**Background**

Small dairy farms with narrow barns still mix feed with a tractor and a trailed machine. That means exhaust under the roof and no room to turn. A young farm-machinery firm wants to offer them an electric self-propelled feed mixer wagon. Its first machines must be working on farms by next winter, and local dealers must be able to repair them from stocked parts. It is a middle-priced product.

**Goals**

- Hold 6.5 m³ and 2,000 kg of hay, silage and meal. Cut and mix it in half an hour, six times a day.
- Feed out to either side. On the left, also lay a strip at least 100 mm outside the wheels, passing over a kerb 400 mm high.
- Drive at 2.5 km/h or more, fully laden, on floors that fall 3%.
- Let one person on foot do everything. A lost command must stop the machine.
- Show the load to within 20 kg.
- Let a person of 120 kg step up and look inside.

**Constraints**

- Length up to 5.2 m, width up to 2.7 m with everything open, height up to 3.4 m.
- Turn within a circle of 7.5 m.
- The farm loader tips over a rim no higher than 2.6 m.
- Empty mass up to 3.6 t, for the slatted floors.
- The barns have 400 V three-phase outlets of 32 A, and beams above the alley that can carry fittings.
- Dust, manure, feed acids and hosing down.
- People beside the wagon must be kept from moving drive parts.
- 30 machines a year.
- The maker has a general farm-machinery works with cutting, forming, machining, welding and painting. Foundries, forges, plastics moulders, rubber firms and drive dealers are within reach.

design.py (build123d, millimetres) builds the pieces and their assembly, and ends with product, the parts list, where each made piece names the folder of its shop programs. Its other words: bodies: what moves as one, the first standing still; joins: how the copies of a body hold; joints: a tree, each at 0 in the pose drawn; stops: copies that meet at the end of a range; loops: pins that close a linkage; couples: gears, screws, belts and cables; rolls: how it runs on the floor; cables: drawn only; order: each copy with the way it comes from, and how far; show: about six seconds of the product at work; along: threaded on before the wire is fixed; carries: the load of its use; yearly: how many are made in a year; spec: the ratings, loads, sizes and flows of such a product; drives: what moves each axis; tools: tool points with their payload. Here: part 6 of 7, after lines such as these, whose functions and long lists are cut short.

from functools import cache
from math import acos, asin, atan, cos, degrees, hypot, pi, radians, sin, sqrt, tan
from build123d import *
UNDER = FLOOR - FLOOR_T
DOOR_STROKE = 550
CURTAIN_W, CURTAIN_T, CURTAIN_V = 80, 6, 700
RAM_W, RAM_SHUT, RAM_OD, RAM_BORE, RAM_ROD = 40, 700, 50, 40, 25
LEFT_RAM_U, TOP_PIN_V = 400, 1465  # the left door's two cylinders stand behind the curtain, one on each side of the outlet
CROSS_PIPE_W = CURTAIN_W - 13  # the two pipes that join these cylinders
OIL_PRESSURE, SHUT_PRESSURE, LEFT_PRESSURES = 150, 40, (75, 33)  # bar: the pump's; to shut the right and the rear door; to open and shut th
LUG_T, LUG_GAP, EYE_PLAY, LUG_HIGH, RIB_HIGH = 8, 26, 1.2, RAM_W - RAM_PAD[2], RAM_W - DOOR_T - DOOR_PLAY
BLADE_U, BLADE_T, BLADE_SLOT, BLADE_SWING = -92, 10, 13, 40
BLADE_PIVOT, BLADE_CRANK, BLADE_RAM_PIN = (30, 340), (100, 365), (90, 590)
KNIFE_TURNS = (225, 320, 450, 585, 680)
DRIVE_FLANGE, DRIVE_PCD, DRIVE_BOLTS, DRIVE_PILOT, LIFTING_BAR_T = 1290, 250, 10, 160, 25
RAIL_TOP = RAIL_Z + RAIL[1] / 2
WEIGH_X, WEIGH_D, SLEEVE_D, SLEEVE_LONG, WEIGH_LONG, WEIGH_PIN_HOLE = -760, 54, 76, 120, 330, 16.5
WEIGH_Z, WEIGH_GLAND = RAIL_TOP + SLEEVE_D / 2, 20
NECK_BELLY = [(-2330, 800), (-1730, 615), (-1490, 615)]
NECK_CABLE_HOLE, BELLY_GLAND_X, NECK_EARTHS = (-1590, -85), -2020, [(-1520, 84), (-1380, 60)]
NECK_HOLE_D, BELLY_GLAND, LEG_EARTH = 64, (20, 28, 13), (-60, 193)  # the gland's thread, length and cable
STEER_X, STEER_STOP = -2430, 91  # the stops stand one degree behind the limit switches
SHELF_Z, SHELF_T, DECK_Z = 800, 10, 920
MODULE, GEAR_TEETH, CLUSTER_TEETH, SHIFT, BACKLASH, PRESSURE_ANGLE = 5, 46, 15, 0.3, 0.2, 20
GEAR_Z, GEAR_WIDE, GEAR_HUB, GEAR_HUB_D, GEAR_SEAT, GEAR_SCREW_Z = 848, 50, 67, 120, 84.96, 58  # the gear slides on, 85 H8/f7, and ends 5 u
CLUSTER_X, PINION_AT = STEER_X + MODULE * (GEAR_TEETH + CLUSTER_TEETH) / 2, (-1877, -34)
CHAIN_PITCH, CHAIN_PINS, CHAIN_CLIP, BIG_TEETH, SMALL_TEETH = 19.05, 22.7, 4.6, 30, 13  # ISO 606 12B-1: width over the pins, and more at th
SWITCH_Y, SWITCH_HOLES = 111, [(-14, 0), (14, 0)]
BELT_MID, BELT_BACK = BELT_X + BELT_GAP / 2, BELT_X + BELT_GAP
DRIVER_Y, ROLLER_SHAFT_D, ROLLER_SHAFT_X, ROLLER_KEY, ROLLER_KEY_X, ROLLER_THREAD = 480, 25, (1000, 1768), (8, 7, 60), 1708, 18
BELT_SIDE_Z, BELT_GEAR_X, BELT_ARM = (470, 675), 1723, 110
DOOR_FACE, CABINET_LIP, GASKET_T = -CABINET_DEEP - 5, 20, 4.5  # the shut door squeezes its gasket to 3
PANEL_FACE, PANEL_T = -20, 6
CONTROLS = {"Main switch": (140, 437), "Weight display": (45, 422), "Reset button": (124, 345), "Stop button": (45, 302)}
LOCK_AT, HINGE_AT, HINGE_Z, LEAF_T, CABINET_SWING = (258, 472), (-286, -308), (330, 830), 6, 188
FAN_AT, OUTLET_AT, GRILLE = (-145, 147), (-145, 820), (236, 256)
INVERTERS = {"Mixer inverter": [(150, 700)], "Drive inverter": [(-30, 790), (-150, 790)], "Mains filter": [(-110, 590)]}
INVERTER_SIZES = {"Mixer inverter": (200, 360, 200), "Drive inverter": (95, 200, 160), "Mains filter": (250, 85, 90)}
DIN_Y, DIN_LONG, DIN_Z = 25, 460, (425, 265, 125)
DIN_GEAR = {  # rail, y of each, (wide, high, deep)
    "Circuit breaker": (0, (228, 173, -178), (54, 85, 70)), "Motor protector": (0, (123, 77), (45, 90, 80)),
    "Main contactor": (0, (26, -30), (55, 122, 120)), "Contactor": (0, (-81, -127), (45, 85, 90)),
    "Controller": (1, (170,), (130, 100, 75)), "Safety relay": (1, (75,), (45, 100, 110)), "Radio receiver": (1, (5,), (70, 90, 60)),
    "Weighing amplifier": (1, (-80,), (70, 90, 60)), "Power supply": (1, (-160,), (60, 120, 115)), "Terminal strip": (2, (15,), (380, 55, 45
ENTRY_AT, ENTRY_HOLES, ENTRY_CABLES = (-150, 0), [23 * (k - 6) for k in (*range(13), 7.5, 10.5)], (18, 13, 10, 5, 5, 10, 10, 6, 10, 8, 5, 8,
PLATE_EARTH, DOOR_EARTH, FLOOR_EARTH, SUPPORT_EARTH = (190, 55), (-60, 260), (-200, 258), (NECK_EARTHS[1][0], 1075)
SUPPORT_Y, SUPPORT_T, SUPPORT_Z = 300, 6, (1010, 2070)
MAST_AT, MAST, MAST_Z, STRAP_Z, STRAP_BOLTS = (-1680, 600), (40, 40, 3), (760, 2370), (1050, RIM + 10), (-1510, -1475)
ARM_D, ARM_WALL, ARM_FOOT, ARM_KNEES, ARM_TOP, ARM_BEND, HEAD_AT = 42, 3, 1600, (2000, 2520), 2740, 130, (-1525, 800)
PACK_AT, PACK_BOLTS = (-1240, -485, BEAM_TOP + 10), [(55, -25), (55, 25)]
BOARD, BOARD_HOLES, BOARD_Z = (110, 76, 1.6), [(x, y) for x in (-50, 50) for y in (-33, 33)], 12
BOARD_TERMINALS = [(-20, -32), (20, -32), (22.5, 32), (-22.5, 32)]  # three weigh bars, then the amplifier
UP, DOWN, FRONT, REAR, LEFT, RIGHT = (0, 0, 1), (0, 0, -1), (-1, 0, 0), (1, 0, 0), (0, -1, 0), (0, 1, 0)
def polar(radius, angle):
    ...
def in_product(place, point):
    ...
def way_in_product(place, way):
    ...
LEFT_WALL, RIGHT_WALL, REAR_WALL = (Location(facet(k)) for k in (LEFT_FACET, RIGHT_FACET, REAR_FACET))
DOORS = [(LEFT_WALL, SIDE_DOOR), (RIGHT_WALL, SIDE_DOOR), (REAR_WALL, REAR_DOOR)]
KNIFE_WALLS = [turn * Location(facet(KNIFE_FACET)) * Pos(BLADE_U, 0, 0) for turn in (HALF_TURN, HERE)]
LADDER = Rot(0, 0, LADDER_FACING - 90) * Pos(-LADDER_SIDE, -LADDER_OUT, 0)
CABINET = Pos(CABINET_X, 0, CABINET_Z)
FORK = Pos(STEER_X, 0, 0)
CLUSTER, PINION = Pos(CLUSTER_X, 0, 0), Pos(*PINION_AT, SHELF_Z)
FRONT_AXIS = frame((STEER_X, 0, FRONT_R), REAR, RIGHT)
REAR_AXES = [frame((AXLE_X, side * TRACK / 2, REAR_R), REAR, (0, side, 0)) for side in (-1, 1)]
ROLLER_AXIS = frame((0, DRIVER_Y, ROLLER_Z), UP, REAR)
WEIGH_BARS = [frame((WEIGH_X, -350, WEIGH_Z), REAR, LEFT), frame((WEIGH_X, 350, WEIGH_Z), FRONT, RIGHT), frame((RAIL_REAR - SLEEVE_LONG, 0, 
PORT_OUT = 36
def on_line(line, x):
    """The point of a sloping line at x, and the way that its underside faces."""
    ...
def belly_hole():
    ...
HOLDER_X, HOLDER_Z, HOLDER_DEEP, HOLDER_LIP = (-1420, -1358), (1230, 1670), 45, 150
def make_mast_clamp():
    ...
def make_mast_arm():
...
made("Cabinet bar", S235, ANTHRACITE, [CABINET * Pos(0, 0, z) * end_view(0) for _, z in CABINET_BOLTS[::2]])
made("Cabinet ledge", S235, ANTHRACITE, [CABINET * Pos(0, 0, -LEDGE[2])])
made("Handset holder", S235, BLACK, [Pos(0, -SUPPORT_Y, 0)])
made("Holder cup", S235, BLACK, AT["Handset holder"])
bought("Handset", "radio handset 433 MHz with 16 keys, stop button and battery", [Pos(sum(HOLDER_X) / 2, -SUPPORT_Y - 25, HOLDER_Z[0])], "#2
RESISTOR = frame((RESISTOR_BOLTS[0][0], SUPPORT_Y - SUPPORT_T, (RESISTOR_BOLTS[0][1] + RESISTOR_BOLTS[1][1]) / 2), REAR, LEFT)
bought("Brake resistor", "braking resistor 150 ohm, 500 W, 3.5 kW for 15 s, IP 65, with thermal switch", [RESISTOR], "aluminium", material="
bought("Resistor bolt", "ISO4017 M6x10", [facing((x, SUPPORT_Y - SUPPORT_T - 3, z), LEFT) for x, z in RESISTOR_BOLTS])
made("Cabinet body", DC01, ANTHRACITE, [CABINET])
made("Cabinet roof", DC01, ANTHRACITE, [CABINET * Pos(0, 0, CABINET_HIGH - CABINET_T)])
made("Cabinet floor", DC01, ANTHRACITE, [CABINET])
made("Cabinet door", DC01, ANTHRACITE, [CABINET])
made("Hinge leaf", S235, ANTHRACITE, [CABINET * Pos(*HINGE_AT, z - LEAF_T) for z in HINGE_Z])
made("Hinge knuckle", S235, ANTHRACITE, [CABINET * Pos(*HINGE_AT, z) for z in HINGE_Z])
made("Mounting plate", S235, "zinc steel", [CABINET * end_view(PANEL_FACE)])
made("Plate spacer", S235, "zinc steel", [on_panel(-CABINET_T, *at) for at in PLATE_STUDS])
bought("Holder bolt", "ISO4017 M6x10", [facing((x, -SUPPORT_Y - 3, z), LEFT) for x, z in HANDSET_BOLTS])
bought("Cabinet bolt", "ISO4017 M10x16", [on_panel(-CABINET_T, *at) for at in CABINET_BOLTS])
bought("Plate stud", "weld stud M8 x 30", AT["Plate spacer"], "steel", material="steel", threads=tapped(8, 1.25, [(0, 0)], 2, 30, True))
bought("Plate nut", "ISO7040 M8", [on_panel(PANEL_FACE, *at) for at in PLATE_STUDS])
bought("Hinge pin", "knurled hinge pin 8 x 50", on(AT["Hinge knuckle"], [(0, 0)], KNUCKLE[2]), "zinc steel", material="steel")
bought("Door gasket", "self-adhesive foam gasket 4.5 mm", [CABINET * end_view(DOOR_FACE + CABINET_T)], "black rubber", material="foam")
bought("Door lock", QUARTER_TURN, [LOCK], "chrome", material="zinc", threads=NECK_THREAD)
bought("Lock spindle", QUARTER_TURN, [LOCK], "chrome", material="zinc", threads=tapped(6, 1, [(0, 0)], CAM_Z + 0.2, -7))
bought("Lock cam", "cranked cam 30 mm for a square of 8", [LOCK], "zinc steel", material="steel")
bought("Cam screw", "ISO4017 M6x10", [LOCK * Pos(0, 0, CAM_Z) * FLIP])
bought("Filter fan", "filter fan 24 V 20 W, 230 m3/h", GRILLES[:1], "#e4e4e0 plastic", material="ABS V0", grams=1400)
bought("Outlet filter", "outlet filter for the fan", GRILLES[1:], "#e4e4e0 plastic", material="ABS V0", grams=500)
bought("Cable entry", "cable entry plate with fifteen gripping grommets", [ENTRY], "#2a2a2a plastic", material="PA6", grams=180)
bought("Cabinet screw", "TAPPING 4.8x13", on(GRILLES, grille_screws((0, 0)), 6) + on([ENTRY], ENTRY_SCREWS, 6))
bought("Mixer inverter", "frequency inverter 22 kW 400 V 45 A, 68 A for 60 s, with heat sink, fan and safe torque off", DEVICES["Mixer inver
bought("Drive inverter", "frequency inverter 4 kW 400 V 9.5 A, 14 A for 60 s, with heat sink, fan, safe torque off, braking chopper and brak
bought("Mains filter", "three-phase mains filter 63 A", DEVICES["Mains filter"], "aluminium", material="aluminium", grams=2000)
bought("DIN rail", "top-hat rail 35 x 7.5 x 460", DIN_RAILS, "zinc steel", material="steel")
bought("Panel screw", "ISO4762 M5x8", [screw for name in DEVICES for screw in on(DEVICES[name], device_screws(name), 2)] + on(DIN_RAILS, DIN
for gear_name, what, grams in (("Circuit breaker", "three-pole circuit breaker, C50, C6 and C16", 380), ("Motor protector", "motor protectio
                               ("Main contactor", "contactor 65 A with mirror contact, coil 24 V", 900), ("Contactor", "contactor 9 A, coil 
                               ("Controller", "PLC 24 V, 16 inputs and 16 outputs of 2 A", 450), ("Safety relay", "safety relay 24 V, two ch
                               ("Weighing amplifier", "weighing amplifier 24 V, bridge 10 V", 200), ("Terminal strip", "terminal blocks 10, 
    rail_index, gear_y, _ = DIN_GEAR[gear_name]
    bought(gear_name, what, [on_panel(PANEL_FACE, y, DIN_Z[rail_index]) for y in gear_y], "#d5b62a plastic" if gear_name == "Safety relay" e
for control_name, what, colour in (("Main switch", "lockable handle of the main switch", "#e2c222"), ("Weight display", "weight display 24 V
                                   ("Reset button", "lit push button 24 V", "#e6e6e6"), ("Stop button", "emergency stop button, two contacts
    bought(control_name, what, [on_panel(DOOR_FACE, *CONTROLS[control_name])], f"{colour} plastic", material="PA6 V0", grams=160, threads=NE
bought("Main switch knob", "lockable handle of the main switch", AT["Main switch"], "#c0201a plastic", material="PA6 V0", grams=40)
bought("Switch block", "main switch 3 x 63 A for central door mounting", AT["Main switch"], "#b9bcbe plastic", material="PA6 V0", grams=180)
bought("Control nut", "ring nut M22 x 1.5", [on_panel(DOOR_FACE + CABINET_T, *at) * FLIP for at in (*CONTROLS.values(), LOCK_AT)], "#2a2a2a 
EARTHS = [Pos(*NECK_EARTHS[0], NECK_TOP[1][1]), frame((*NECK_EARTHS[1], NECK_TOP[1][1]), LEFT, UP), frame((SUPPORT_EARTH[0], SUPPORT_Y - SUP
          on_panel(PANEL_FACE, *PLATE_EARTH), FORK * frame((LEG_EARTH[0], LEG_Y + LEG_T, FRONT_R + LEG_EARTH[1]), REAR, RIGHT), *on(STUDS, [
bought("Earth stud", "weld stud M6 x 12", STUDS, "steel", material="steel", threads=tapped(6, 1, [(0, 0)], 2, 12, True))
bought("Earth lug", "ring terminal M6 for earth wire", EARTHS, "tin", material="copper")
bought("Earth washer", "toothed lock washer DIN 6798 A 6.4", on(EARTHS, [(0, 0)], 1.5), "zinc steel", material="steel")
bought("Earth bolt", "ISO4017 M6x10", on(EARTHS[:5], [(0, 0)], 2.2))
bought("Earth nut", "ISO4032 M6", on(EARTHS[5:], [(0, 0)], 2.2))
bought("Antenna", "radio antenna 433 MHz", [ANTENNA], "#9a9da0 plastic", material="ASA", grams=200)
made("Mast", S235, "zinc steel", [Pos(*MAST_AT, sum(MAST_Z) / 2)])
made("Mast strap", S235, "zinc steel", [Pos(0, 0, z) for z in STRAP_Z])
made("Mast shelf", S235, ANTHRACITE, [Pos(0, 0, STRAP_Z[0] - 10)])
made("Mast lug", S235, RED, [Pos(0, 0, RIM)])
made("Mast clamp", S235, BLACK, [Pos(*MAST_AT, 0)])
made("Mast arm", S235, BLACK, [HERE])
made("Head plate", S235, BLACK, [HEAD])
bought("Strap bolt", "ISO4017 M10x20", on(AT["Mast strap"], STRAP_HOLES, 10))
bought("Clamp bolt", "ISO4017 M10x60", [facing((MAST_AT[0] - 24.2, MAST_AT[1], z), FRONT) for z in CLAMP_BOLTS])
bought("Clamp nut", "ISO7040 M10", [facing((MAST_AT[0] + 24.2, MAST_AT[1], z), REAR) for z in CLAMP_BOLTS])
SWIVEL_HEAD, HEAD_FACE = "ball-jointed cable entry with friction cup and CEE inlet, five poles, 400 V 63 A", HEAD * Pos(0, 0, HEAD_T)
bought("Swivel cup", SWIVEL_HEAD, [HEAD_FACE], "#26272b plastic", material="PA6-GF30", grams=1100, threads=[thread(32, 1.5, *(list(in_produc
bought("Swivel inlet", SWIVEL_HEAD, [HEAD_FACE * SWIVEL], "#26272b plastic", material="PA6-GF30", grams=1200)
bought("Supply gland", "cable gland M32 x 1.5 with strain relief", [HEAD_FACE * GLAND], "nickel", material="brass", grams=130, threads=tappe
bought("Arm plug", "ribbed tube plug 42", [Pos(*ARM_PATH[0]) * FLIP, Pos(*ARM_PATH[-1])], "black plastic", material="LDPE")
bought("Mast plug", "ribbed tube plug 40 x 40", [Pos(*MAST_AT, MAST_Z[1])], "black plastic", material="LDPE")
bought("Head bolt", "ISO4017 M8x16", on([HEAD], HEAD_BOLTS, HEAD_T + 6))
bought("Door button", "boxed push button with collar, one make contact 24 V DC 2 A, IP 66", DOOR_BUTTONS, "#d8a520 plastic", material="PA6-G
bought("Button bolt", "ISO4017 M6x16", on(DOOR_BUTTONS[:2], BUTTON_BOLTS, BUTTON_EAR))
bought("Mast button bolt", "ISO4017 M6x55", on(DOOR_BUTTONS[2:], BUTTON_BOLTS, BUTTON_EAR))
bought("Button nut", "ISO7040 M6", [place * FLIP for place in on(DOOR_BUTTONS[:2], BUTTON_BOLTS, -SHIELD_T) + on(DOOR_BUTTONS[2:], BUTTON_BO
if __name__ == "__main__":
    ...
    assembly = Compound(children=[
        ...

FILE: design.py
        AT["Mast clamp"][0] * make_mast_clamp(),  # Mast clamp-1
        AT["Mast arm"][0] * make_mast_arm(),  # Mast arm-1
        AT["Head plate"][0] * make_head_plate(),  # Head plate-1
        *[at * hex_bolt(10, 20) for at in AT["Strap bolt"]],  # Strap bolt
        *[at * hex_bolt(10, 60) for at in AT["Clamp bolt"]],  # Clamp bolt
        *[at * nylon_nut(10) for at in AT["Clamp nut"]],  # Clamp nut
        AT["Swivel cup"][0] * make_swivel_cup(),  # Swivel cup-1
        AT["Swivel inlet"][0] * make_swivel_inlet(),  # Swivel inlet-1
        AT["Supply gland"][0] * make_supply_gland(),  # Supply gland-1
        *[at * round_plug(ARM_D, ARM_WALL) for at in AT["Arm plug"]],  # Arm plug
        AT["Mast plug"][0] * square_plug(MAST),  # Mast plug-1
        *[at * hex_bolt(8, 16) for at in AT["Head bolt"]],  # Head bolt
        *[at * make_door_button() for at in AT["Door button"]],  # Door button
        *[at * hex_bolt(6, 16) for at in AT["Button bolt"]],  # Button bolt
        *[at * hex_bolt(6, 55) for at in AT["Mast button bolt"]],  # Mast button bolt
        *[at * nylon_nut(6) for at in AT["Button nut"]],  # Button nut
    ])


# ---------------------------------------------------------------- what moves as one
def copies(name, *numbers):
    return [f"{name}-{k}" for k in numbers or range(1, len(AT[name]) + 1)]


def every(*names):
    return [copy for name in names for copy in copies(name)]


def share(k, count, *names):
    """The copies of each name that belong to the k-th of count like units."""
    return [copy for name in names for copy in copies(name)[k * len(AT[name]) // count:(k + 1) * len(AT[name]) // count]]


def place_of(copy):
    name, number = copy.rsplit("-", 1)
    return AT[name][int(number) - 1]


def xyz(point):
    return [round(value, 4) for value in point]


SIDE_NAMES, DOOR_NAMES, KNIFE_NAMES = ("left", "right"), ("left door", "right door", "rear door"), ("front knife", "rear knife")
DOOR_PLATES = every("Side door", "Rear door")
DOOR_RAMS, KNIFE_PINS, BAR_PINS = [(1, 2), (3,), (4,)], copies("Long pin", 5, 6), copies("Long pin")[6:]  # the numbers of each door's cylinders, which their rods and eye pins share
DOOR_FITTINGS = [share(0, 2, "Door rib") + copies("Door bar", 1, 2, 3) + ["Door hood-1", "Door pointer-1"], share(2, 4, "Door rib") + every("Long door bar", "Half hood") + ["Door pointer-2"],
                 share(3, 4, "Door rib") + copies("Door bar", 4, 5) + copies("Casing post") + ["Door pointer-3"]]
EARTH_SETS = [[f"Earth lug-{k}", f"Earth washer-{k}", fastener] for k, fastener in enumerate(every("Earth bolt", "Earth nut"), 1)]
CLIP_OF = dict(zip(every("Long pin", "Lug pin", "Clevis pin", "Pivot pin"), copies("Pin clip")))
BODIES = {
    "chassis": [],
    "fork": every("Kingpin", "Kingpin spacer", "Kingpin key", "Kingpin washer", "Kingpin nut", "Kingpin gear", "Gear screw", "Lower cone", "Upper cone", "Fork crown", "Crown floor", "Fork leg", "Switch flag", "Stop lug",
                  "Torque pin", "Cable arm", "Axle bearing", "Axle bearing bolt", "Traction motor", "Torque bush", "Torque arm bolt", "Cable clip", "Clip bolt") + ["End washer-2", *EARTH_SETS[4]],
    "front wheel": every("Front axle", "Front hub", "Hub clamp", "Axle spacer", "Axle key", "Front wheel", "Front tyre", "Wheel bolt", "Axle bearing ring", "Axle set screw", "Traction shaft",
                         "Axle end bolt", "Washer bolt") + ["End washer-1"],
    "steering pinion": every("Steering shaft", "Pinion sprocket", "Pinion screw"),
    "steering cluster": every("Cluster pinion", "Chain wheel", "Cluster bush"),
    "auger": every("Gearbox output", "Auger skirt", "Auger tube", *FLIGHTS, "Drive ring", "Lifting bar", "Auger cap", "Flight brace", "Kicker", "Knife holder", "Auger knife", "Knife bolt", "Cap bolt", "Auger screw"),
    "drive shaft": every("Mixer shaft", "Jointed shaft", "Gearbox input"),
    "belt roller": every("Roller shell", "Roller lagging", "Roller disc", "Roller shaft", "Roller bearing ring", "Roller set screw", "Roller key", "Belt motor shaft", "Roller end bolt"),
    "belt idler": every("Idler roller"),
    "cabinet door": every("Cabinet door", "Hinge knuckle", "Hinge pin", "Door gasket", "Door lock", *CONTROLS, "Main switch knob", "Switch block", "Control nut") + ["Earth stud-2", *EARTH_SETS[6]],
    "door lock": every("Lock spindle", "Lock cam", "Cam screw"),
    "supply inlet": every("Swivel inlet")}
for k, side_name in enumerate(SIDE_NAMES):
    BODIES[f"{side_name} wheel"] = share(k, 2, "Rear hub", "Inner cup", "Outer cup", "Hub seal", "Hub cap", "Rear wheel", "Rear tyre", "Wheel nut")
for k, door_name in enumerate(DOOR_NAMES):
    eye_pins = copies("Long pin", *DOOR_RAMS[k])
    BODIES[door_name] = [DOOR_PLATES[k], *DOOR_FITTINGS[k], *copies("Door rod", *DOOR_RAMS[k]), *eye_pins, *map(CLIP_OF.get, eye_pins)]
BODIES["rear door"] += every("Door casing", "Casing screw")
for k, knife_name in enumerate(KNIFE_NAMES):
    BODIES[knife_name] = share(k, 2, "Counter knife")
    BODIES[f"{knife_name} barrel"] = share(k, 2, "Knife cylinder")
    BODIES[f"{knife_name} rod"] = share(k, 2, "Knife rod", "Clevis pin") + [CLIP_OF[f"Clevis pin-{k + 1}"]]


# ---------------------------------------------------------------- joins
# Seams are MAG welded, the sills from below; the studs are stud welded. A mandrel holds the bores of the neck shelf and the bearing deck in line,
# and dummy bars the weigh sleeves of tub and frame. The weigh bars give 0.3 mm under load, so tub and frame count as one body
def pairs(first, second, how="weld"):
    """Joins two lists of copies in turn; the shorter is spread evenly over the longer."""
    first, second = (copies(side) if isinstance(side, str) else side for side in (first, second))
    count = max(len(first), len(second))
    return [[first[k * len(first) // count], second[k * len(second) // count], how] for k in range(count)]


def each(first, second):
    return [[a, b, "weld"] for a in copies(first) for b in copies(second)]


PANELS = ["Front panel-1", "Knife panel-1", "Side panel-1", "Corner panel-1", "Rear panel-1", "Knife panel-2", "Side panel-2", "Corner panel-2"]  # anticlockwise
DOOR_PANELS, SILLS = every("Side panel", "Rear panel"), every("Side sill", "Rear sill")
JOINS = [
    # tub
    *pairs(["Floor half-1"], ["Floor half-2"]), *each("Gearbox seat", "Floor half"), *pairs("Long rib", "Floor half"),
    *pairs("Cross rib", copies("Floor half", 1, 1, 2)), *pairs("Cross rib", copies("Long rib", 2, 1, 2)), *pairs(copies("Cross rib", 1, 2), ["Long rib-1"]),
    *pairs("Weigh saddle", copies("Floor half", 2, 1, 1)), *pairs("Weigh saddle", copies("Weigh sleeve", 4, 5, 6)),
    *pairs(PANELS, copies("Floor half", 2, 1)), *pairs(PANELS, PANELS[1:] + PANELS[:1]),
    *pairs("Pocket cheek", "Knife panel"), *pairs("Knife filler", "Knife panel"), *pairs("Corner filler", "Corner panel"),
    *(join for name in ("Pocket cheek", "Knife filler", "Corner filler") for join in pairs(name, copies("Floor half", 2, 1))),
    *pairs(["Front rim-2", "Rear rim-2", "Rear rim-1", "Front rim-1"], PANELS),
    *pairs("Wall pad", ["Corner panel-2", "Front panel-1", *copies("Knife panel")]), *pairs(SILLS, copies("Floor half", 2, 1, 1)),
    *pairs("Door guide", DOOR_PANELS), *pairs("Door guide", SILLS), *pairs("Ram pad", DOOR_PANELS[1:]), *pairs("Ram lug", [*copies("Side sill", 1, 1), *copies("Ram pad")]),
    *pairs("Knife cheek", "Knife panel"), *pairs("Knife cheek", "Knife cap"), *pairs("Belt hanger", copies("Long rib", 2, 1)), *pairs("Cover lug", ["Corner panel-1"]),
    *pairs("Cabinet support", "Front panel"), *each("Cabinet bar", "Cabinet support"), *each("Cabinet ledge", "Cabinet support"), *pairs("Mast shelf", ["Cabinet support-2"]), *pairs("Mast lug", ["Front rim-1"]),
    # ladder
    *each("Ladder rung", "Ladder stile"), *pairs("Ladder head", "Ladder stile"), *pairs("Ladder head", ["Front rim-2"]), *pairs("Platform", [*copies("Ladder stile"), "Ladder rung-3"]),
    *pairs(every("Platform bearer", "Platform gusset"), "Platform"), *pairs(every("Platform bearer", "Platform gusset"), "Ladder stile"),
    *pairs(every("Platform bearer", "Platform gusset"), ["Cabinet support-1", "Knife panel-1"]), *pairs("Buffer tab", ["Ladder stile-1"]),
    # doors
    *(join for door, fittings in zip(DOOR_PLATES, DOOR_FITTINGS) for join in pairs([door], fittings)), *pairs("Curtain bar", copies("Door keeper", 1, 2, 3, 4)),
    *pairs("Ram guard", copies("Door keeper", 1, 2)),
    # auger
    *pairs("Auger skirt", every(*FLIGHTS[:3], "Drive ring", "Flight brace")), *pairs("Auger tube", every(*FLIGHTS[2:], "Drive ring", "Lifting bar")), *pairs(every(*FLIGHTS[:-1]), every(*FLIGHTS[1:])),
    *pairs("First flight", every("Flight brace", "Kicker")), *pairs("Knife holder", every(*(FLIGHTS[turn // 180] for turn in KNIFE_TURNS))),
    # frame
    *each("Front beam", "Frame rail"), *each("Rear beam", "Frame rail"), *each("Motor plate", "Frame rail"), *each("Axle tube", "Frame rail"),
    *pairs("End cap", every("Frame rail", "Front beam")), *pairs("Frame gusset", "Frame rail"), *pairs("Front beam", every("Frame gusset", "Pack shelf", "Neck side", "Neck tie")),
    *each("Guard strap", "Frame rail"), *pairs("Guard strap", "Shaft guard"),
    *pairs("Axle saddle", "Frame rail"), *pairs("Axle tube", every("Axle saddle", "Axle end")), *pairs("Axle end", "Stub axle"),
    *pairs(copies("Weigh sleeve", 1, 2, 3), every("Frame rail", "Rear beam")), *pairs("Sleeve arch", every("Frame rail", "Rear beam")), *pairs("Sleeve arch", copies("Weigh sleeve", 1, 2, 3)),
    *(join for name in ("Neck top", "Neck tie", "Neck shelf", "Bearing deck") for join in each(name, "Neck side")), *pairs("Steering stop", "Neck shelf"),
    # fork
    *pairs("Fork crown", every("Crown floor", "Kingpin", "Fork leg", "Switch flag", "Stop lug", "Cable arm")), *pairs("Crown floor", every("Kingpin", "Fork leg")), *pairs("Torque pin", ["Fork leg-2"]),
    *pairs("Chain wheel", "Cluster pinion"),
    # belt, cabinet and mast
    *pairs("Belt bed", every("Belt side", "Belt plough")), *each("Belt bearer", "Belt side"), *pairs("Belt tie", "Belt side"), *pairs("Belt skirt", "Belt side"),
    *pairs("Roller trough", "Belt side"), *pairs("Outlet cover", "Far shield"),
    *pairs("Jack lug", every("Belt side", "Neck shelf")), *pairs("Roller disc", "Roller shell"), *pairs("Roller disc", "Roller shaft"),
    *pairs("Cabinet body", every("Cabinet roof", "Cabinet floor")), *pairs("Hinge leaf", "Cabinet body"), *pairs("Cabinet door", "Hinge knuckle"), *pairs("Earth stud", every("Cabinet floor", "Cabinet door")),
    *pairs("Plate stud", "Cabinet body"), *pairs("Holder cup", "Handset holder"), *pairs("Mast", "Mast strap"), *pairs("Mast arm", every("Mast clamp", "Head plate")),
    # pressed, clamped and clipped
    *(join for name in ("Inner cup", "Outer cup", "Hub seal", "Hub cap") for join in pairs(name, "Rear hub", "press")),
    *pairs(every("Lower cup", "Kingpin seal"), "Lower housing", "press"), *pairs(every("Upper cup", "Kingpin cap"), "Upper housing", "press"), *pairs("Cluster bush", "Cluster pinion", "press"),
    *pairs("Jointed shaft", every("Mixer shaft", "Gearbox input"), "clamp"), *pairs("Hub clamp", every("Front hub", "Front axle"), "clamp"), *pairs("Torque bush", "Traction motor", "press"),
    *pairs("Tube tie", "Stile tube", "tie"), *pairs("Tube tie", ["Ladder stile-1"], "tie"),
    *pairs("Hinge pin", "Hinge knuckle", "press"), *pairs("Door gasket", "Cabinet door", "glue"), *pairs("Roller lagging", "Roller shell", "glue"), *pairs("Switch block", "Main switch", "snap"),
    *pairs("Arm plug", "Mast arm", "press"), *pairs("Mast plug", "Mast", "press"), *pairs("Stile plug", "Ladder stile", "press"), *pairs("Handset", "Holder cup", "rests"),
    *(join for name, (rail, _, _) in DIN_GEAR.items() for join in pairs(name, [f"DIN rail-{rail + 1}"], "snap"))]


# ---------------------------------------------------------------- axes
def hinge(name, moves, place, axis=UP, on="chassis", **more):
    return {"name": name, "type": "hinge", "on": on, "moves": moves, "at": xyz(place.position), "axis": xyz(way_in_product(place, axis)), **more}


def slide(name, place, axis, stroke, on="chassis"):
    return {**hinge(name, name, place, axis, on), "type": "slide", "range": [0, stroke]}


JOINTS = [hinge("steering", "fork", FORK * Pos(0, 0, GEAR_Z), range=[-STEER_STOP, STEER_STOP]), hinge("traction", "front wheel", FRONT_AXIS, DOWN, "fork"),
          hinge("steering cluster", "steering cluster", CLUSTER * Pos(0, 0, GEAR_Z)), hinge("steering pinion", "steering pinion", PINION),
          hinge("left wheel", "left wheel", REAR_AXES[0]), hinge("right wheel", "right wheel", REAR_AXES[1], DOWN),
          hinge("auger", "auger", Pos(0, 0, DRIVE_FLANGE), DOWN), hinge("drive shaft", "drive shaft", DRIVE_LINE),
          hinge("belt", "belt roller", ROLLER_AXIS * Pos(0, 0, BELT_MID)), hinge("belt idler", "belt idler", IDLER),
          *(slide(name, wall, RIGHT, DOOR_STROKE) for name, (wall, _) in zip(DOOR_NAMES, DOORS)),
          hinge("cabinet door", "cabinet door", place_of("Hinge knuckle-1"), range=[0, CABINET_SWING], after={"door lock": 90}, lifts_off=True, holds_by=["Lock cam-1", "Cabinet body-1"]),
          hinge("door lock", "door lock", LOCK, on="cabinet door", range=[0, 90], holds_by=["Lock spindle-1", "Door lock-1"]),
          {**hinge("supply inlet", "supply inlet", HEAD_FACE * SWIVEL, range=[-SWIVEL_TILT, SWIVEL_TILT], holds_by=["Swivel inlet-1", "Swivel cup-1"]), "type": "ball"}]
STOPS = [*({"joint": "steering", "at": side * STEER_STOP, "between": [lug, "Steering stop-1"]} for side, lug in zip(SIDES, copies("Stop lug"))),
         {"joint": "cabinet door", "at": CABINET_SWING, "between": ["Cabinet door-1", "Door buffer-1"]},
         *({"joint": "door lock", "at": at, "between": ["Lock spindle-1", "Door lock-1"]} for at in (0, 90))]
LOOPS = []
for knife_name, wall, ram in zip(KNIFE_NAMES, KNIFE_WALLS, BLADE_RAMS):
    JOINTS += [hinge(knife_name, knife_name, wall * Pos(0, *BLADE_PIVOT[::-1]), REAR, range=[0, BLADE_SWING]),
               hinge(f"{knife_name} barrel", f"{knife_name} barrel", ram, REAR, range=[-3, 3]), slide(f"{knife_name} rod", ram, UP, BLADE_STROKE, f"{knife_name} barrel")]
    LOOPS.append({"between": [f"{knife_name} rod", knife_name], "at": xyz(in_product(ram, (0, 0, BLADE_RAM_SHUT))), "axis": xyz(way_in_product(ram, REAR))})

GEARBOX_RATIO, STEER_RATIO = 18, 80 * BIG_TEETH / SMALL_TEETH * GEAR_TEETH / CLUSTER_TEETH
COUPLES = [{"follows": "steering cluster", "drive": "steering", "ratio": -GEAR_TEETH / CLUSTER_TEETH, "between": ["Cluster pinion-1", "Kingpin gear-1"]},
           {"follows": "steering pinion", "drive": "steering cluster", "between": ["Pinion sprocket-1", "Chain wheel-1"], "belt": "Steering chain-1"},
           {"follows": "drive shaft", "drive": "auger", "ratio": GEARBOX_RATIO, "between": ["Gearbox input-1", "Gearbox output-1"], "unit": True},
           {"follows": "belt idler", "drive": "belt", "between": ["Idler roller-1", "Roller lagging-1"], "belt": "Belt-1"}]


def motor_drive(joint, by, watts, rpm, ratio, efficiency, overload, brake=False):
    rated = watts / (rpm * pi / 30) * ratio * efficiency
    return {"joint": joint, "by": every(*by), "rated": round(rated), "peak": round(rated * overload), "speed": round(6 * rpm / ratio), "brake": brake}


PISTON_AREA, RING_AREA, BLADE_ARM = pi * RAM_BORE ** 2 / 4, pi * (RAM_BORE ** 2 - RAM_ROD ** 2) / 4, (BLADE_CRANK[0] - BLADE_PIVOT[0]) / 1000
PUSH, PULL, LEFT_PUSH = OIL_PRESSURE / 10 * PISTON_AREA, OIL_PRESSURE / 10 * RING_AREA, 2 * LEFT_PRESSURES[0] / 10 * PISTON_AREA
# A door's drive is rated by the force that opens it. The hanging cylinders push only with the 5 kN that shut their doors, a fifth of what buckles them
# The left door's two cylinders are piped in parallel from one valve, and count as one drive
DRIVES = [motor_drive("steering", ("Steering motor", "Steering shaft"), 550, 1400, STEER_RATIO, 0.485, 1.5, True),
          motor_drive("traction", ("Traction motor", "Traction shaft"), 3000, 1440, 52, 0.94, 1.8, True),
          motor_drive("auger", ("Mixer motor", "Mixer shaft"), 15000, 1460, 2.7 * GEARBOX_RATIO, 0.9, 2),
          motor_drive("belt", ("Belt motor", "Belt motor shaft"), 750, 1400, 7.5, 0.85, 2),
          *({"joint": name, "by": copies("Door cylinder", rams[0]) + copies("Door rod", rams[0]), "rated": round(0.9 * force), "peak": round(force), "speed": 60 // len(rams), "brake": True}
            for name, rams, force in zip(DOOR_NAMES, DOOR_RAMS, (LEFT_PUSH, PULL, PULL))),
          *({"joint": name, "by": share(k, 2, "Knife cylinder", "Knife rod"), "rated": round(0.9 * PUSH * BLADE_ARM), "peak": round(PUSH * BLADE_ARM), "speed": 20, "brake": True}
            for k, name in enumerate(KNIFE_NAMES))]


# ---------------------------------------------------------------- order of assembly
def put(what, way=UP, travel=400):
    return [{"put": copies(what) if isinstance(what, str) else what, "from": xyz(way), "travel": travel}]


def fit(what, way=UP, travel=120):
    """Each copy comes along a way of its own frame; those that come alike share a step."""
    steps = {}
    for copy in copies(what) if isinstance(what, str) else what:
        steps.setdefault(tuple(xyz(way_in_product(place_of(copy), way))), []).append(copy)
    return [step for along, alike in steps.items() for step in put(alike, along, travel)]


def group(name, *steps):
    return [{"group": name, "steps": [step for more in steps for step in more]}]


def laced(name):
    return [{"put": copies(name), "in_place": "threaded"}]


def round_corner(what, *moves):
    return [{"put": what, "path": [xyz(move) for move in moves]}]


def clipped(pins):
    return fit([CLIP_OF[pin] for pin in pins], FRONT, 30)


def pinned(pins, *aside):
    """A pin that can't come straight from outside comes by the moves aside."""
    steps = [step for pin in pins for step in round_corner([pin], outward(place_of(pin)) * 95, *aside)] if aside else fit(pins, UP, 95)
    return [*steps, *clipped(pins)]


def earthed(*numbers):
    return [step for k in numbers for copy in EARTH_SETS[k] for step in fit([copy])]


def outward(wall):
    return way_in_product(wall, UP)


INWARD_WAY = way_in_product(LADDER, RIGHT)
WELD_FRAME = [
    put("Frame rail"), put("Rear beam"), put("Front beam"), put("Motor plate", DOWN), fit("End cap"), put("Frame gusset"), put("Pack shelf"), put("Guard strap"), put("Shaft guard", DOWN),
    *(group(f"{name} stub", put(share(k, 2, "Axle end")), fit(share(k, 2, "Stub axle"))) for k, name in enumerate(SIDE_NAMES)),
    group("rear axle", put("Axle tube"), put(["@left stub"], LEFT), put(["@right stub"], RIGHT)), put(["@rear axle"], DOWN), fit("Axle saddle", REAR, 1800), put(copies("Weigh sleeve", 1, 2, 3)), fit("Sleeve arch", UP, 200),
    put("Neck side"), put("Neck tie", DOWN), put("Neck shelf"), put(["Jack lug-3", "Steering stop-1"], DOWN), put("Bearing deck"), put("Neck top")]
WELD_TUB = [
    put(["Floor half-1"]), put(["Floor half-2"], LEFT), put("Gearbox seat", DOWN), put("Long rib", DOWN), put("Cross rib", DOWN), put("Weigh saddle", DOWN),
    fit(copies("Weigh sleeve", 4, 5, 6), UP, 600), put("Belt hanger", REAR, 600),
    put(PANELS[::2], UP, 1700), *(put([panel], (*polar(1, 225 + 90 * k), 0), 900) for k, panel in enumerate(PANELS[1::2])),
    put("Pocket cheek", UP, 1700), put(every("Knife filler", "Corner filler"), UP, 1700),
    *(put([rim]) for rim in every("Front rim", "Rear rim")), fit("Wall pad", UP, 900), fit(SILLS, RIGHT, 400),
    fit("Door guide", REAR, 400), fit("Ram pad"), fit("Ram lug", REAR, 400), fit("Cover lug", REAR, 600), fit("Knife cheek", REAR, 900), fit("Knife cap", RIGHT, 900),
    put("Cabinet support", FRONT, 600), put(every("Cabinet bar", "Cabinet ledge"), FRONT), put("Mast shelf", FRONT), put("Mast lug"),
    group("ladder", put("Ladder stile"), put("Ladder rung", -INWARD_WAY), put("Platform", INWARD_WAY, 500), put(every("Platform bearer", "Platform gusset"), INWARD_WAY, 600), put("Ladder head"),
          put("Buffer tab", -INWARD_WAY)),
    put(["@ladder"], -INWARD_WAY, 900), fit("Ladder bolt")]
WELD_AUGER = [
    put("Auger skirt"), put("Drive ring"), put("Auger tube"), put("Lifting bar"), put("First flight", UP, 1300), put("Flight brace", DOWN), put("Kicker", UP, 1300),
    *(step for k, name in enumerate(FLIGHTS[1:], 1) for step in (put(name, UP, 1300), *(put([f"Knife holder-{n}"], UP, 1300) for n, turn in enumerate(KNIFE_TURNS, 1) if turn // 180 == k)))]
BUILD_FORK = [
    put("Fork crown"), put("Kingpin"), put("Crown floor", DOWN), put(["Fork leg-1"], LEFT), put(["Fork leg-2"], RIGHT), put(every("Switch flag", "Stop lug")), put("Cable arm", REAR), fit("Torque pin"),
    group("front wheel", put("Front hub"), put(every("Front wheel", "Front tyre"), LEFT), fit("Wheel bolt")), put(["@front wheel"], DOWN, 700),
    put("Front axle", RIGHT, 600), fit("Axle spacer", UP, 400), fit(share(0, 2, "Axle bearing", "Axle bearing ring"), UP, 400), fit(share(0, 2, "Axle bearing bolt")), fit(["End washer-1"]), fit("Washer bolt"),
    fit("Hub clamp", UP, 450), fit(share(1, 2, "Axle bearing", "Axle bearing ring"), UP, 400), fit(share(1, 2, "Axle bearing bolt")), fit("Axle set screw"), fit("Axle key"),
    fit("Cable clip"), fit("Clip bolt"), earthed(4), group("traction drive", put(every("Traction motor", "Traction shaft")), put("Torque bush", LEFT)), put(["@traction drive"], RIGHT),
    fit(["End washer-2"], UP, 200), fit(every("Torque arm bolt", "Axle end bolt"), UP, 200)]
FIT_STEERING = [
    group("lower housing", put("Lower housing"), put("Lower cup", DOWN), put("Lower cone", DOWN), put("Kingpin seal", DOWN), fit("Grease nipple")),
    put(["@lower housing"], DOWN), fit("Lower housing bolt"), fit("Limit switch"), fit("Switch screw"),
    group("steering drive", put(every("Steering motor", "Steering shaft")), put("Pinion sprocket"), fit("Pinion screw")), put(["@steering drive"], DOWN), fit("Steering washer"), fit("Steering screw"),
    group("cluster", put("Cluster pinion"), put("Chain wheel", DOWN), fit("Cluster bush", DOWN)), put(["@cluster"], FRONT, 600), put("Cluster pin"), fit("Cluster washer"), fit("Cluster bolt"),
    laced("Steering chain"), fit(["Jack nut-3"]), fit("Chain jack bolt"), fit("Chain cover"), fit("Cover screw"), fit("Neck grommet")]
FIT_FORK = [
    put("Kingpin spacer"), put("Kingpin gear", FRONT), group("fork", *BUILD_FORK), put(["@fork"], DOWN, 700), put("Kingpin key"), fit("Gear screw", UP, 300),
    group("upper housing", put("Upper housing"), put("Upper cup")), put(["@upper housing"]), fit("Upper housing bolt"), put("Upper cone"), put("Kingpin washer"), put("Kingpin nut"), put("Kingpin cap"),
    put("Nose cover", FRONT), fit("Nose screw"),
    group("belly", put("Belly cover"), fit("Belly gland"), fit("Gland nut")), round_corner(["@belly"], (0, 0, -10), (0, 500, 0)),
    *(round_corner([screw], outward(place_of(screw)) * 30, (0, 3 * place_of(screw).position.Y, 0)) for screw in copies("Belly screw"))]
FIT_WHEELS = [
    step for k, side in enumerate(SIDES) for step in (
        group(f"{SIDE_NAMES[k]} hub", put(share(k, 2, "Rear hub")), fit(share(k, 2, "Inner cup", "Outer cup"), DOWN), fit(share(k, 2, "Inner cone"), DOWN), fit(share(k, 2, "Hub seal"), DOWN)),
        put([f"@{SIDE_NAMES[k]} hub"], (0, side, 0)), fit(share(k, 2, "Outer cone"), DOWN), fit(share(k, 2, "Hub washer")), fit(share(k, 2, "Hub nut")), fit(share(k, 2, "Hub cap")),
        fit(share(k, 2, "Rear wheel", "Rear tyre"), UP, 400), fit(share(k, 2, "Wheel nut")))]
FIT_MIXER = [
    put("Power pack"), fit("Pack bolt"), fit("Pump tank"), fit("Tank screw", UP, 250),
    fit("Junction box"), fit("Box bolt"), fit("Summing board"), fit("Board screw"), fit("Junction lid"), fit("Lid screw"), earthed(0, 1),
    group("tub", *WELD_TUB, put(every("Gearbox case", "Gearbox input", "Gearbox output"), DOWN, 1000),
          *(round_corner(share(k, 2, "Gearbox bolt"), (0, 0, -140), (0, -side * 1200, 0)) for k, side in enumerate(SIDES))), round_corner(["@tub"], (130, 0, 0), (0, 0, 1000)),
    fit(copies("Weigh bar", 1, 2), UP, 800), round_corner(["Weigh bar-3"], (-WEIGH_LONG - 10, 0, 0), (0, 0, -150), (0, -250, 0), (-250, 0, 0), (0, 0, -400)),
    *(round_corner(BAR_PINS[k::3], way_in_product(bar, REAR) * 135, outward(bar) * 900) for k, bar in enumerate(WEIGH_BARS)),
    clipped(BAR_PINS), earthed(2),
    put("Jointed shaft", FRONT, 1200), put(every("Mixer motor", "Mixer shaft"), FRONT, 400),
    *(round_corner(copies("Motor bolt", *bolts), (45, 0, 0), (0, 40 * side, 0), (0, 0, -400)) for bolts, side in zip(((1, 4), (2, 3)), SIDES)),
    round_corner(copies("Guard pan"), (10, 0, 0), (0, 0, -200)), fit("Pan bolt"),
    *(round_corner(copies("Pan nut")[k::2], (0, 0, 20), (0, 60 * side, 0), (0, 0, -300)) for k, side in enumerate(SIDES)),
    group("auger", *WELD_AUGER, fit("Auger knife", LEFT, 700), fit("Knife bolt")), put(["@auger"], UP, 1700), fit("Auger screw", UP, 1100), put("Auger cap", UP, 600), fit("Cap bolt")]
FIT_DOORS = [
    *(group(name, put([DOOR_PLATES[k]]), put(DOOR_FITTINGS[k], outward(wall)), *(fit(share(n - 1, 4, "Door cylinder", "Door rod"), DOWN, 900) for n in DOOR_RAMS[k]),
            pinned(copies("Long pin", *DOOR_RAMS[k]), *[way_in_product(wall, LEFT) * 40] * (k == 0), outward(wall) * 300))
      for k, (name, (wall, _)) in enumerate(zip(DOOR_NAMES, DOORS))),
    round_corner(["@left door"], way_in_product(LEFT_WALL, RIGHT) * 90, outward(LEFT_WALL) * 400), put(["@right door"], outward(RIGHT_WALL)), put(["@rear door"], outward(REAR_WALL)),
    *(pinned(copies("Lug pin", *rams), outward(wall) * 300) for rams, (wall, _) in zip(DOOR_RAMS, DOORS)), fit("Door casing", UP, 400), fit("Casing screw"),
    *(step for k, (wall, _) in enumerate(DOORS[:2]) for step in (
        group(f"{SIDE_NAMES[k]} keepers", put(share(k, 3, "Door keeper")), fit(share(k, 2, "Curtain bar")), *[put("Ram guard", outward(wall))] * (k == 0)),
        put([f"@{SIDE_NAMES[k]} keepers"], outward(wall)))),
    put(share(2, 3, "Door keeper"), outward(REAR_WALL)), fit("Keeper bolt"), fit("Curtain", UP, 400), fit("Curtain washer"), fit("Curtain screw"), fit("Door scale", REAR), fit("Scale bolt"),
    *(put(share(k, 2, *names), outward(wall)) for k, wall in enumerate(KNIFE_WALLS) for names in (("Counter knife",), ("Knife spacer",), ("Knife cylinder", "Knife rod"))),
    fit("Pivot pin", UP, 100), fit("Pivot washer", DOWN, 40), clipped(copies("Pivot pin")), pinned(KNIFE_PINS), pinned(copies("Clevis pin")), fit("Holding valve"), fit("Valve bolt"), fit(every("Oil tank", "Antenna")), fit("Pad bolt")]
FIT_BELT = [
    group("belt", put("Belt bed"), put("Belt plough", DOWN), put(["Belt side-1"], FRONT), put(["Belt side-2"], REAR), put(every("Belt tie", "Belt bearer", "Roller trough"), DOWN), put("Belt skirt"), fit(copies("Jack lug", 1, 2), REAR),
          group("drive roller", put("Roller shaft"), put(["Roller disc-1"], FRONT), put(["Roller disc-2"], REAR), put("Roller shell", FRONT, 700), put("Roller lagging", FRONT, 700)), put(["@drive roller"]),
          *(fit(share(k, 2, "Roller bearing", "Roller bearing ring"), UP, 200) for k in (0, 1)), fit("Roller bearing bolt"), fit("Roller set screw"), fit("Roller key"),
          put(every("Belt motor", "Belt motor shaft"), REAR), fit(every("Belt arm bolt", "Roller end bolt")), put(every("Idler roller", "Idler axle"), LEFT), laced("Belt"),
          fit(copies("Jack nut", 1, 2)), fit("Jack bolt"), put("Near shield", FRONT), put("Shield strip", FRONT), fit("Strip bolt"), fit("Strip nut"),
          put("Roller lid"), group("far shield", put("Far shield"), put("Outlet cover")), put(["@far shield"], UP, 800), fit("Shield bolt")),
    put(["@belt"], REAR, 900), fit(every("Hanger bolt", "Cover bolt"), UP, 60),
    fit(copies("Door button", 1, 2)), fit("Button bolt"), fit(copies("Button nut", 1, 2, 3, 4))]
FIT_CABINET = [
    fit("Brake resistor"), fit("Resistor bolt"), fit("Door buffer"), put("Stile tube", -INWARD_WAY), [{"put": copies("Tube tie"), "in_place": "tied"}],
    group("cabinet", put("Cabinet floor"), fit(["Earth stud-1"]), put("Cabinet body"), fit("Plate stud"), put("Cabinet roof"), put("Hinge leaf", LEFT), earthed(5), put("Cable entry", DOWN), fit(share(2, 3, "Cabinet screw"))),
    put(["@cabinet"], FRONT, 500), fit("Cabinet bolt", UP, 400), put("Plate spacer", FRONT),
    group("panel", put("Mounting plate"), fit(every(*INVERTERS, "DIN rail")), fit("Panel screw"), *(fit(name) for name in DIN_GEAR), earthed(3)),
    put(["@panel"], FRONT), fit("Plate nut", UP, 400),
    group("cabinet door", put("Cabinet door"), put("Hinge knuckle", LEFT), fit(["Earth stud-2"]), earthed(6), put("Door gasket", REAR),
          fit(every(*CONTROLS, "Main switch knob", "Door lock", "Lock spindle")), fit("Control nut"), put("Switch block", REAR, 100)),
    put(["@cabinet door"], FRONT), put("Hinge pin", UP, 100),
    *(round_corner(copies(name), (15, 0, 0), (0, 3, 0), (0, 0, OUTLET_AT[1] - LOCK_AT[1]), (120, 0, 0), (0, 150, 0)) for name in ("Lock cam", "Cam screw")),
    fit(every("Filter fan", "Outlet filter")), fit(copies("Cabinet screw", *range(1, 9))),
    group("holder", put("Handset holder"), put("Holder cup", LEFT)), put(["@holder"], LEFT, 100), fit("Holder bolt"), round_corner(copies("Handset"), (0, 0, HOLDER_LIP + 10), (0, -100, 0))]
FIT_MAST = [
    group("mast", put("Mast"), put("Mast strap", REAR)), put(["@mast"], FRONT), fit("Strap bolt", UP, 60),
    group("mast arm", put("Mast clamp"), put("Mast arm", RIGHT), fit("Head plate")), put(["@mast arm"], RIGHT), fit("Clamp bolt"), fit("Clamp nut"),
    fit(["Door button-3"]), fit("Mast button bolt"), fit(copies("Button nut", 5, 6)),
    put(every("Swivel cup", "Swivel inlet"), LEFT), fit("Head bolt"), fit("Supply gland"),
    fit(every("Arm plug", "Mast plug", "Stile plug"))]
ORDER = [step for stage in (WELD_FRAME, FIT_STEERING, FIT_WHEELS, FIT_MIXER, FIT_FORK, FIT_DOORS, FIT_BELT, FIT_CABINET, FIT_MAST) for steps in stage for step in steps]


# ---------------------------------------------------------------- cables and hoses
# 400 V, five poles, behind the barn's residual-current device of type B. Mixing draws about 20 A, and all five motors at their rated load 42.5 A. The mains path is built for that;
# on a barn's 32 A outlet the controller slows the auger so that the sum stays under 32 A.
#   trailing cable > inlet 63 A > 5 x 10 mm2 > terminal strip > main switch 63 A > breaker C50 > two main contactors of 65 A in series, and from there
#   mains filter 63 A > mixer inverter 45 A (68 A for 60 s) > 4 x 6 mm2 screened > mixer motor 29 A (58 A to break away);
#   mains filter > breaker C16 > first drive inverter 9.5 A (14 A for 60 s) > 4 x 1.5 + 2 x 0.75 mm2 screened > traction motor 6.5 A (11.7 A peak) and its brake;
#     its chopper > 5 x 1.5 mm2 > braking resistor and thermal switch, which take the 1.9 kJ of a laden stop; second drive inverter > 4 x 1.5 mm2 > steering motor 1.6 A (2.4 A peak);
#   a motor protector and a contactor each > 4 x 1.5 mm2 > pump motor 3.5 A and belt motor 1.9 A.
# 24 V, 10 A: main switch > breaker C6 > power supply > controller (ten solenoids of 1.2 A, two at a time, by one harness; both limit switches; the inverters' bus; the small contactors' coils),
#   safety relay, radio receiver with its antenna, weighing amplifier with its display, and filter fan, which carries off 700 W at 15 K over the barn's air.
# 10 V, 90 mA: weighing amplifier > summing board > three weigh bars of 350 ohm.
# Commands: handset > radio receiver > controller; each drive runs only while its key is held, but for the auger and the belt.
#   To shut a door: controller > terminal strip > the door's fixed button > terminal strip > shutting solenoid, so that key and button must both be held.
# Stop: the stop button, the handset's stop button or loss of radio opens the safety relay. The inverters brake for 0.5 s; then it opens both channels of their safe torque off and drops both
#   main contactors, so that the traction brake closes. The reset button closes it again only if the mirror contacts show both contactors open.
# Earth: from the terminal strip to the mounting plate, the cabinet's floor, its door and the frame; from the frame past the weigh bars to the tub; from the traction motor's earth terminal to the fork.
# Cables and hoses are tied along the ribs and rails, and wear sleeves where they pass an edge; ties and sleeves are not drawn
def cable(d, corners, finish="black rubber", on_fork=0, on_door=0):
    """Straight runs between the corners, joined by bends of four diameters; the first runs may lie on the cabinet's door, the last on the fork."""
    corners = [Vector(p) for p in corners]
    ways = [(b - a).normalized() for a, b in zip(corners, corners[1:])]
    backs = [0, *(4 * d * tan(radians(a.get_angle(b) / 2)) + 1 for a, b in zip(ways, ways[1:])), 0]
    through = []
    for k, way in enumerate(ways):
        room = min(1, 0.98 * (corners[k + 1] - corners[k]).length / (backs[k] + backs[k + 1]))
        body = "cabinet door" if k < on_door else "fork" if k >= len(ways) - on_fork else "chassis"
        through += [[body, xyz(p), xyz(way)] for p in (corners[k] + way * backs[k] * room, corners[k + 1] - way * backs[k + 1] * room)]
    return {"d": d, "finish": finish, "through": through}


def lying(place, *points):
    return [in_product(place, point) for point in points]


def socket(name, k=0, across=0):
    """Where a wire meets a device in the cabinet, as (x, y, z) of the cabinet."""
    if name in INVERTERS:
        (y, z), (_, high, deep) = INVERTERS[name][k], INVERTER_SIZES[name]
        return PANEL_FACE - deep, y + across, z - high / 2 + 25
    rail, places, (_, _, deep) = DIN_GEAR[name]
    return PANEL_FACE - deep, places[k] + across, DIN_Z[rail]


def wire(d, plane, start, end):
    """Runs from one device to another in a plane in front of them."""
    a, b = socket(*start), socket(*end)
    return cable(d, lying(CABINET, a, (-plane, *a[1:]), (-plane, *b[1:]), b), "grey plastic")


def door_wire(d, start, plane, end, finish="grey plastic"):
    """Along the door to its hinges, in a hanging loop to the cabinet's side, and on to a device."""
    (x, _, z), b = start, socket(*end)
    loop = [(x, y, high) for y, high in zip((LOOP_Y[0], *LOOP_Y, LOOP_Y[1]), (z, LOOP_Z[0], *LOOP_Z))]
    return cable(d, lying(CABINET, start, *loop, (-plane, LOOP_Y[1], LOOP_Z[1]), (-plane, *b[1:]), b), finish, on_door=2)


def terminal(name, deep, across=7.5):
    """On the side of a control that faces the hinges."""
    y, z = CONTROLS[name]
    return DOOR_FACE + deep, y - across, z


def earth(k, *more):
    """From the barrel of an earth lug, straight on."""
    return lying(EARTHS[k], *((-along, 0, LUG_BARREL[1]) for along in (LUG_BARREL[0], *more)))

def lead(entry, drop):
    """From the terminal strip down through one grommet of the entry plate."""
    x, _, z = socket("Terminal strip")
    y = ENTRY_HOLES[entry]
    return lying(CABINET, (x, y, z), (ENTRY_AT[0], y, z), (ENTRY_AT[0], y, -drop))


def to_board(gland, terminal):
    x, y, z = BOX_GLANDS[gland]
    return lying(JUNCTION, (x + 60, y, z), (x - 25, y, z), (terminal[0] + 22, terminal[1], z), (*terminal, BOARD_Z + BOARD[2] + 3))


def from_bar(k):
    return lying(WEIGH_BARS[k], (0, 0, -WEIGH_GLAND), (0, 0, -WEIGH_GLAND - 28))


def hoses(route):
    """The two hoses of a cylinder; the route gives the corners of either."""
    return [cable(13, route(side)) for side in SIDES]


def beside(side, *points):
    return [Vector(p) + Vector(6, 6, 4) * side for p in points]


def from_valve(k, side):
    x, y, z = Vector(PACK_AT) + Vector(45, VALVE_Y[k] + 8 * side, 175)
    return [(x, y, z), (DUCT_X + 8 * side, y, z), (DUCT_X + 8 * side, y, FLOOR_RUN + 4 * side)]


def over_door(k, side):
    """Up beside the guide and over the door to the ports of a hanging cylinder."""
    wall, half = DOORS[k]
    u, w, top = half + 50, RAM_W + 17 * side, TOP_PIN_V + 35
    return lying(wall, (u, -40, w), (u, top, w), (PORT_OUT, top, w), (PORT_OUT, TOP_PIN_V - 32, w))


def across_door(side):
    """A pipe from the left door's front cylinder to its rear one. It lies on the back of the curtain's bar, clear of the ribs when feed presses the door onto its keepers."""
    port, u, w, top = LEFT_RAM_U + PORT_OUT, LEFT_RAM_U + 55 - 6 * side, RAM_W + 17 * side, CURTAIN_V - 7 * side
    half = [(port, LUG_HIGH + 68, w), (port, 140, w), (u, 220, w), (u, 560, w), (u, 640, CROSS_PIPE_W), (u, top, CROSS_PIPE_W)]
    return lying(LEFT_WALL, *((-a, b, c) for a, b, c in half), *half[::-1])


def to_holding_valve(k, side):
    return lying(VALVES[k], (20 * side, -110, 21), (20 * side, -25, 21))


def to_knife(k, side):
    return [*lying(VALVES[k], (40 * side, 25, 21), (40 * side, 130, 30)), *lying(BLADE_RAMS[k], (-90, 30 + 8 * side, 200), (17 * side, 60, 135), (17 * side, 36, 100), (17 * side, 36, 68))]


def along_belly(y, lift, end):
    """In the neck's lower left corner, under the steering gear."""
    return [(x, y, on_line(NECK_BELLY[:2], x)[0][1] + lift) for x in (NECK_BELLY[1][0], end)]


def traction_cable():
    """A drag-chain cable. Between the belly's gland and the fork's arm it hangs in a loop of 590 mm, on the centre plane and behind the tyre;
    toward either lock the arm draws it aside and up, away from the gear motor. The loop is"""
    arm, crown = CABLE_CLIPS
    return cable(BELLY_GLAND[2], [*lead(1, 90), (NECK_X + 6, NECK_Y - 12, 900), (NECK_X + 6, NECK_Y - 12, NECK_RUN), *along_belly(-112, 12, -1975), (-2005, -100, 765), *lying(belly_hole(), (0, 0, -64), (0, 0, 55)),
                                  *lying(FORK, (396, 0, 500), (355, 0, 445), (295, 0, 445), (255, 0, 500)), *lying(arm, (-42, *CLIP_LOOP), (42, *CLIP_LOOP)), *lying(crown, (-160, *CLIP_LOOP), (95, *CLIP_LOOP)),
                                  *lying(TRACTION * Pos(*TRACTION_GLAND), (0, -70, 0), (0, 0, 0))], on_fork=9)


DUCT_X, FLOOR_RUN, RAIL_RUN, NECK_RUN = -1120, UNDER - 22, RAIL_TOP + 17, NECK_BELLY[1][1] + 12  # where cables and hoses run
NECK_X, NECK_Y = NECK_CABLE_HOLE
LOOP_Y, LOOP_Z, GREEN_YELLOW = (-160, -260), (120, 500), "#7aa62a plastic"
CABLES = [
    cable(21, [*lead(12, 150), (-1615, 660, 933), (-1615, 660, 2080), *lying(HEAD_FACE * GLAND, (0, 0, 210), (0, 0, 0))]),  # supply
    cable(8, [*lead(11, 110), *lying(RESISTOR, (0, -370, 18), (0, -137, 18))]),
    cable(18, [*lead(0, 90), (-1760, -180, 820), in_product(MIXER_MOTOR, (180, 100, 445))]),
    traction_cable(),
    cable(10, [*lead(2, 90), (NECK_X + 8, NECK_Y + 12, 900), (NECK_X + 8, NECK_Y + 12, SHELF_Z + WORM_Z), (PINION_AT[0] + STEER_TERMINALS[1], NECK_Y + 12, SHELF_Z + WORM_Z)]),
    *(cable(5, [*lead(3 + k, 90), (NECK_X - 14, NECK_Y + 6 * side, 900), (NECK_X - 14, NECK_Y + 6 * side, NECK_RUN + 22 + 3 * side), *along_belly(-124, 10 + 3 * side, -2070),
                (-2180, side * SWITCH_Y, SHELF_Z - 6), (STEER_X + 20, side * SWITCH_Y, SHELF_Z - 6)]) for k, side in enumerate(SIDES)),
    cable(10, [*lead(5, 130), (-1450, -340, 866), Vector(PACK_AT) + Vector(-112, 145, 76)]),
    cable(10, [*lead(6, 100), (-1430, -409, 970), Vector(PACK_AT) + Vector(-85, VALVE_Y[4], 180)]),
    cable(6, [*lead(7, 170), (-1200, -130, 880), (-1070, -200, 780), (-1052, -500, 640), *to_board(3, BOARD_TERMINALS[3])]),
    cable(6, [*from_bar(0), (-975, -302, WEIGH_Z - 8), (-975, -500, RAIL_RUN), *to_board(2, BOARD_TERMINALS[2])]),
    cable(6, [*from_bar(1), (-950, 302, WEIGH_Z), (-950, 200, RAIL_RUN), (-950, -500, RAIL_RUN), *to_board(1, BOARD_TERMINALS[1])]),
    cable(6, [*from_bar(2), (420, -200, RAIL_RUN), (-930, -200, RAIL_RUN), (-930, -500, RAIL_RUN), *to_board(0, BOARD_TERMINALS[0])]),
    cable(10, [*lead(8, 200), (DUCT_X - 40, 190, 880), (DUCT_X - 40, 190, RAIL_RUN), (900, 190, RAIL_RUN), (980, 110, 445), (BELT_GEAR_X - 50, 110, 445), (BELT_GEAR_X - 40, 110, 598), (BELT_GEAR_X, 200, 598), (BELT_GEAR_X, DRIVER_Y - 215, 598)]),
    cable(5, [*lead(10, 100), *lying(ANTENNA, (0, -1200, 0), (0, -100, 0), (0, -70, 24), (0, -40, 24))]),
    # door buttons: one cable to the left door's, a link from there to the rear door's, and one cable to the right door's
    cable(5, [*lead(13, 200), (DUCT_X - 40, 178, 880), (DUCT_X - 40, 178, RAIL_RUN), (900, 178, RAIL_RUN), (980, 98, 445), *lying(DOOR_BUTTONS[0], (963, -645, 30), (20, -645, 30), (20, -58, 30))]),
    cable(5, lying(DOOR_BUTTONS[0], (-20, -58, 30), (-20, -120, 30), (-75, -120, 30), (-75, -58, 30))),
    cable(5, [*lead(14, 130), (-1720, 140, 945), (-1720, 650, 945), *lying(DOOR_BUTTONS[2], (20, -200, 30), (20, -58, 30))]),
    # earth
    cable(8, [*lead(9, 120), *earth(0, 90)[::-1]], GREEN_YELLOW),
    cable(8, [*earth(1, SUPPORT_Y - SUPPORT_T - LUG_BARREL[1] - NECK_EARTHS[1][1]), *earth(2)], GREEN_YELLOW),
    cable(8, [*lying(CABINET, socket("Terminal strip", 0, 150), (-120, 165, DIN_Z[2]), (-80, 258, 90)), in_product(EARTHS[3], (-66, 0, 16)), *earth(3)], GREEN_YELLOW),
    cable(5, [*earth(4, 196), in_product(TRACTION, (-115, -66, 300))], GREEN_YELLOW, on_fork=2),
    cable(6, [*earth(5, 68), *lying(CABINET, (FLOOR_EARTH[0], 190, DIN_Z[2]), socket("Terminal strip", 0, 175))], GREEN_YELLOW),
    door_wire(6, tuple(earth(6)[0] - CABINET.position), 165, ("Terminal strip", 0, -180), GREEN_YELLOW),
    # in the cabinet
    door_wire(12, terminal("Main switch", 55, 24), 160, ("Terminal strip", 0, 123)), door_wire(12, terminal("Main switch", 42, 24), 175, ("Circuit breaker", 0, 10)),
    door_wire(5, terminal("Weight display", 29), 190, ("Weighing amplifier", 0, 20)), door_wire(5, terminal("Reset button", 23), 180, ("Safety relay",)),
    door_wire(5, terminal("Stop button", 17), 200, ("Safety relay", 0, -8)),
    cable(10, lying(CABINET, socket("Mains filter", 0, 50), (-170, -60, 572.5), (-170, 50, 572.5)), "grey plastic"),
    cable(12, lying(CABINET, (-205, 70, 520), (-205, 70, 400), (-205, -140, DIN_Z[2]), socket("Terminal strip", 0, -153)), "grey plastic"),
    cable(5, lying(CABINET, socket("Power supply", 0, -20), (-175, -180, DIN_Z[1]), (-175, -180, 330), (-175, -240, 330), (-175, -240, FAN_AT[1] + 98)), "grey plastic"),
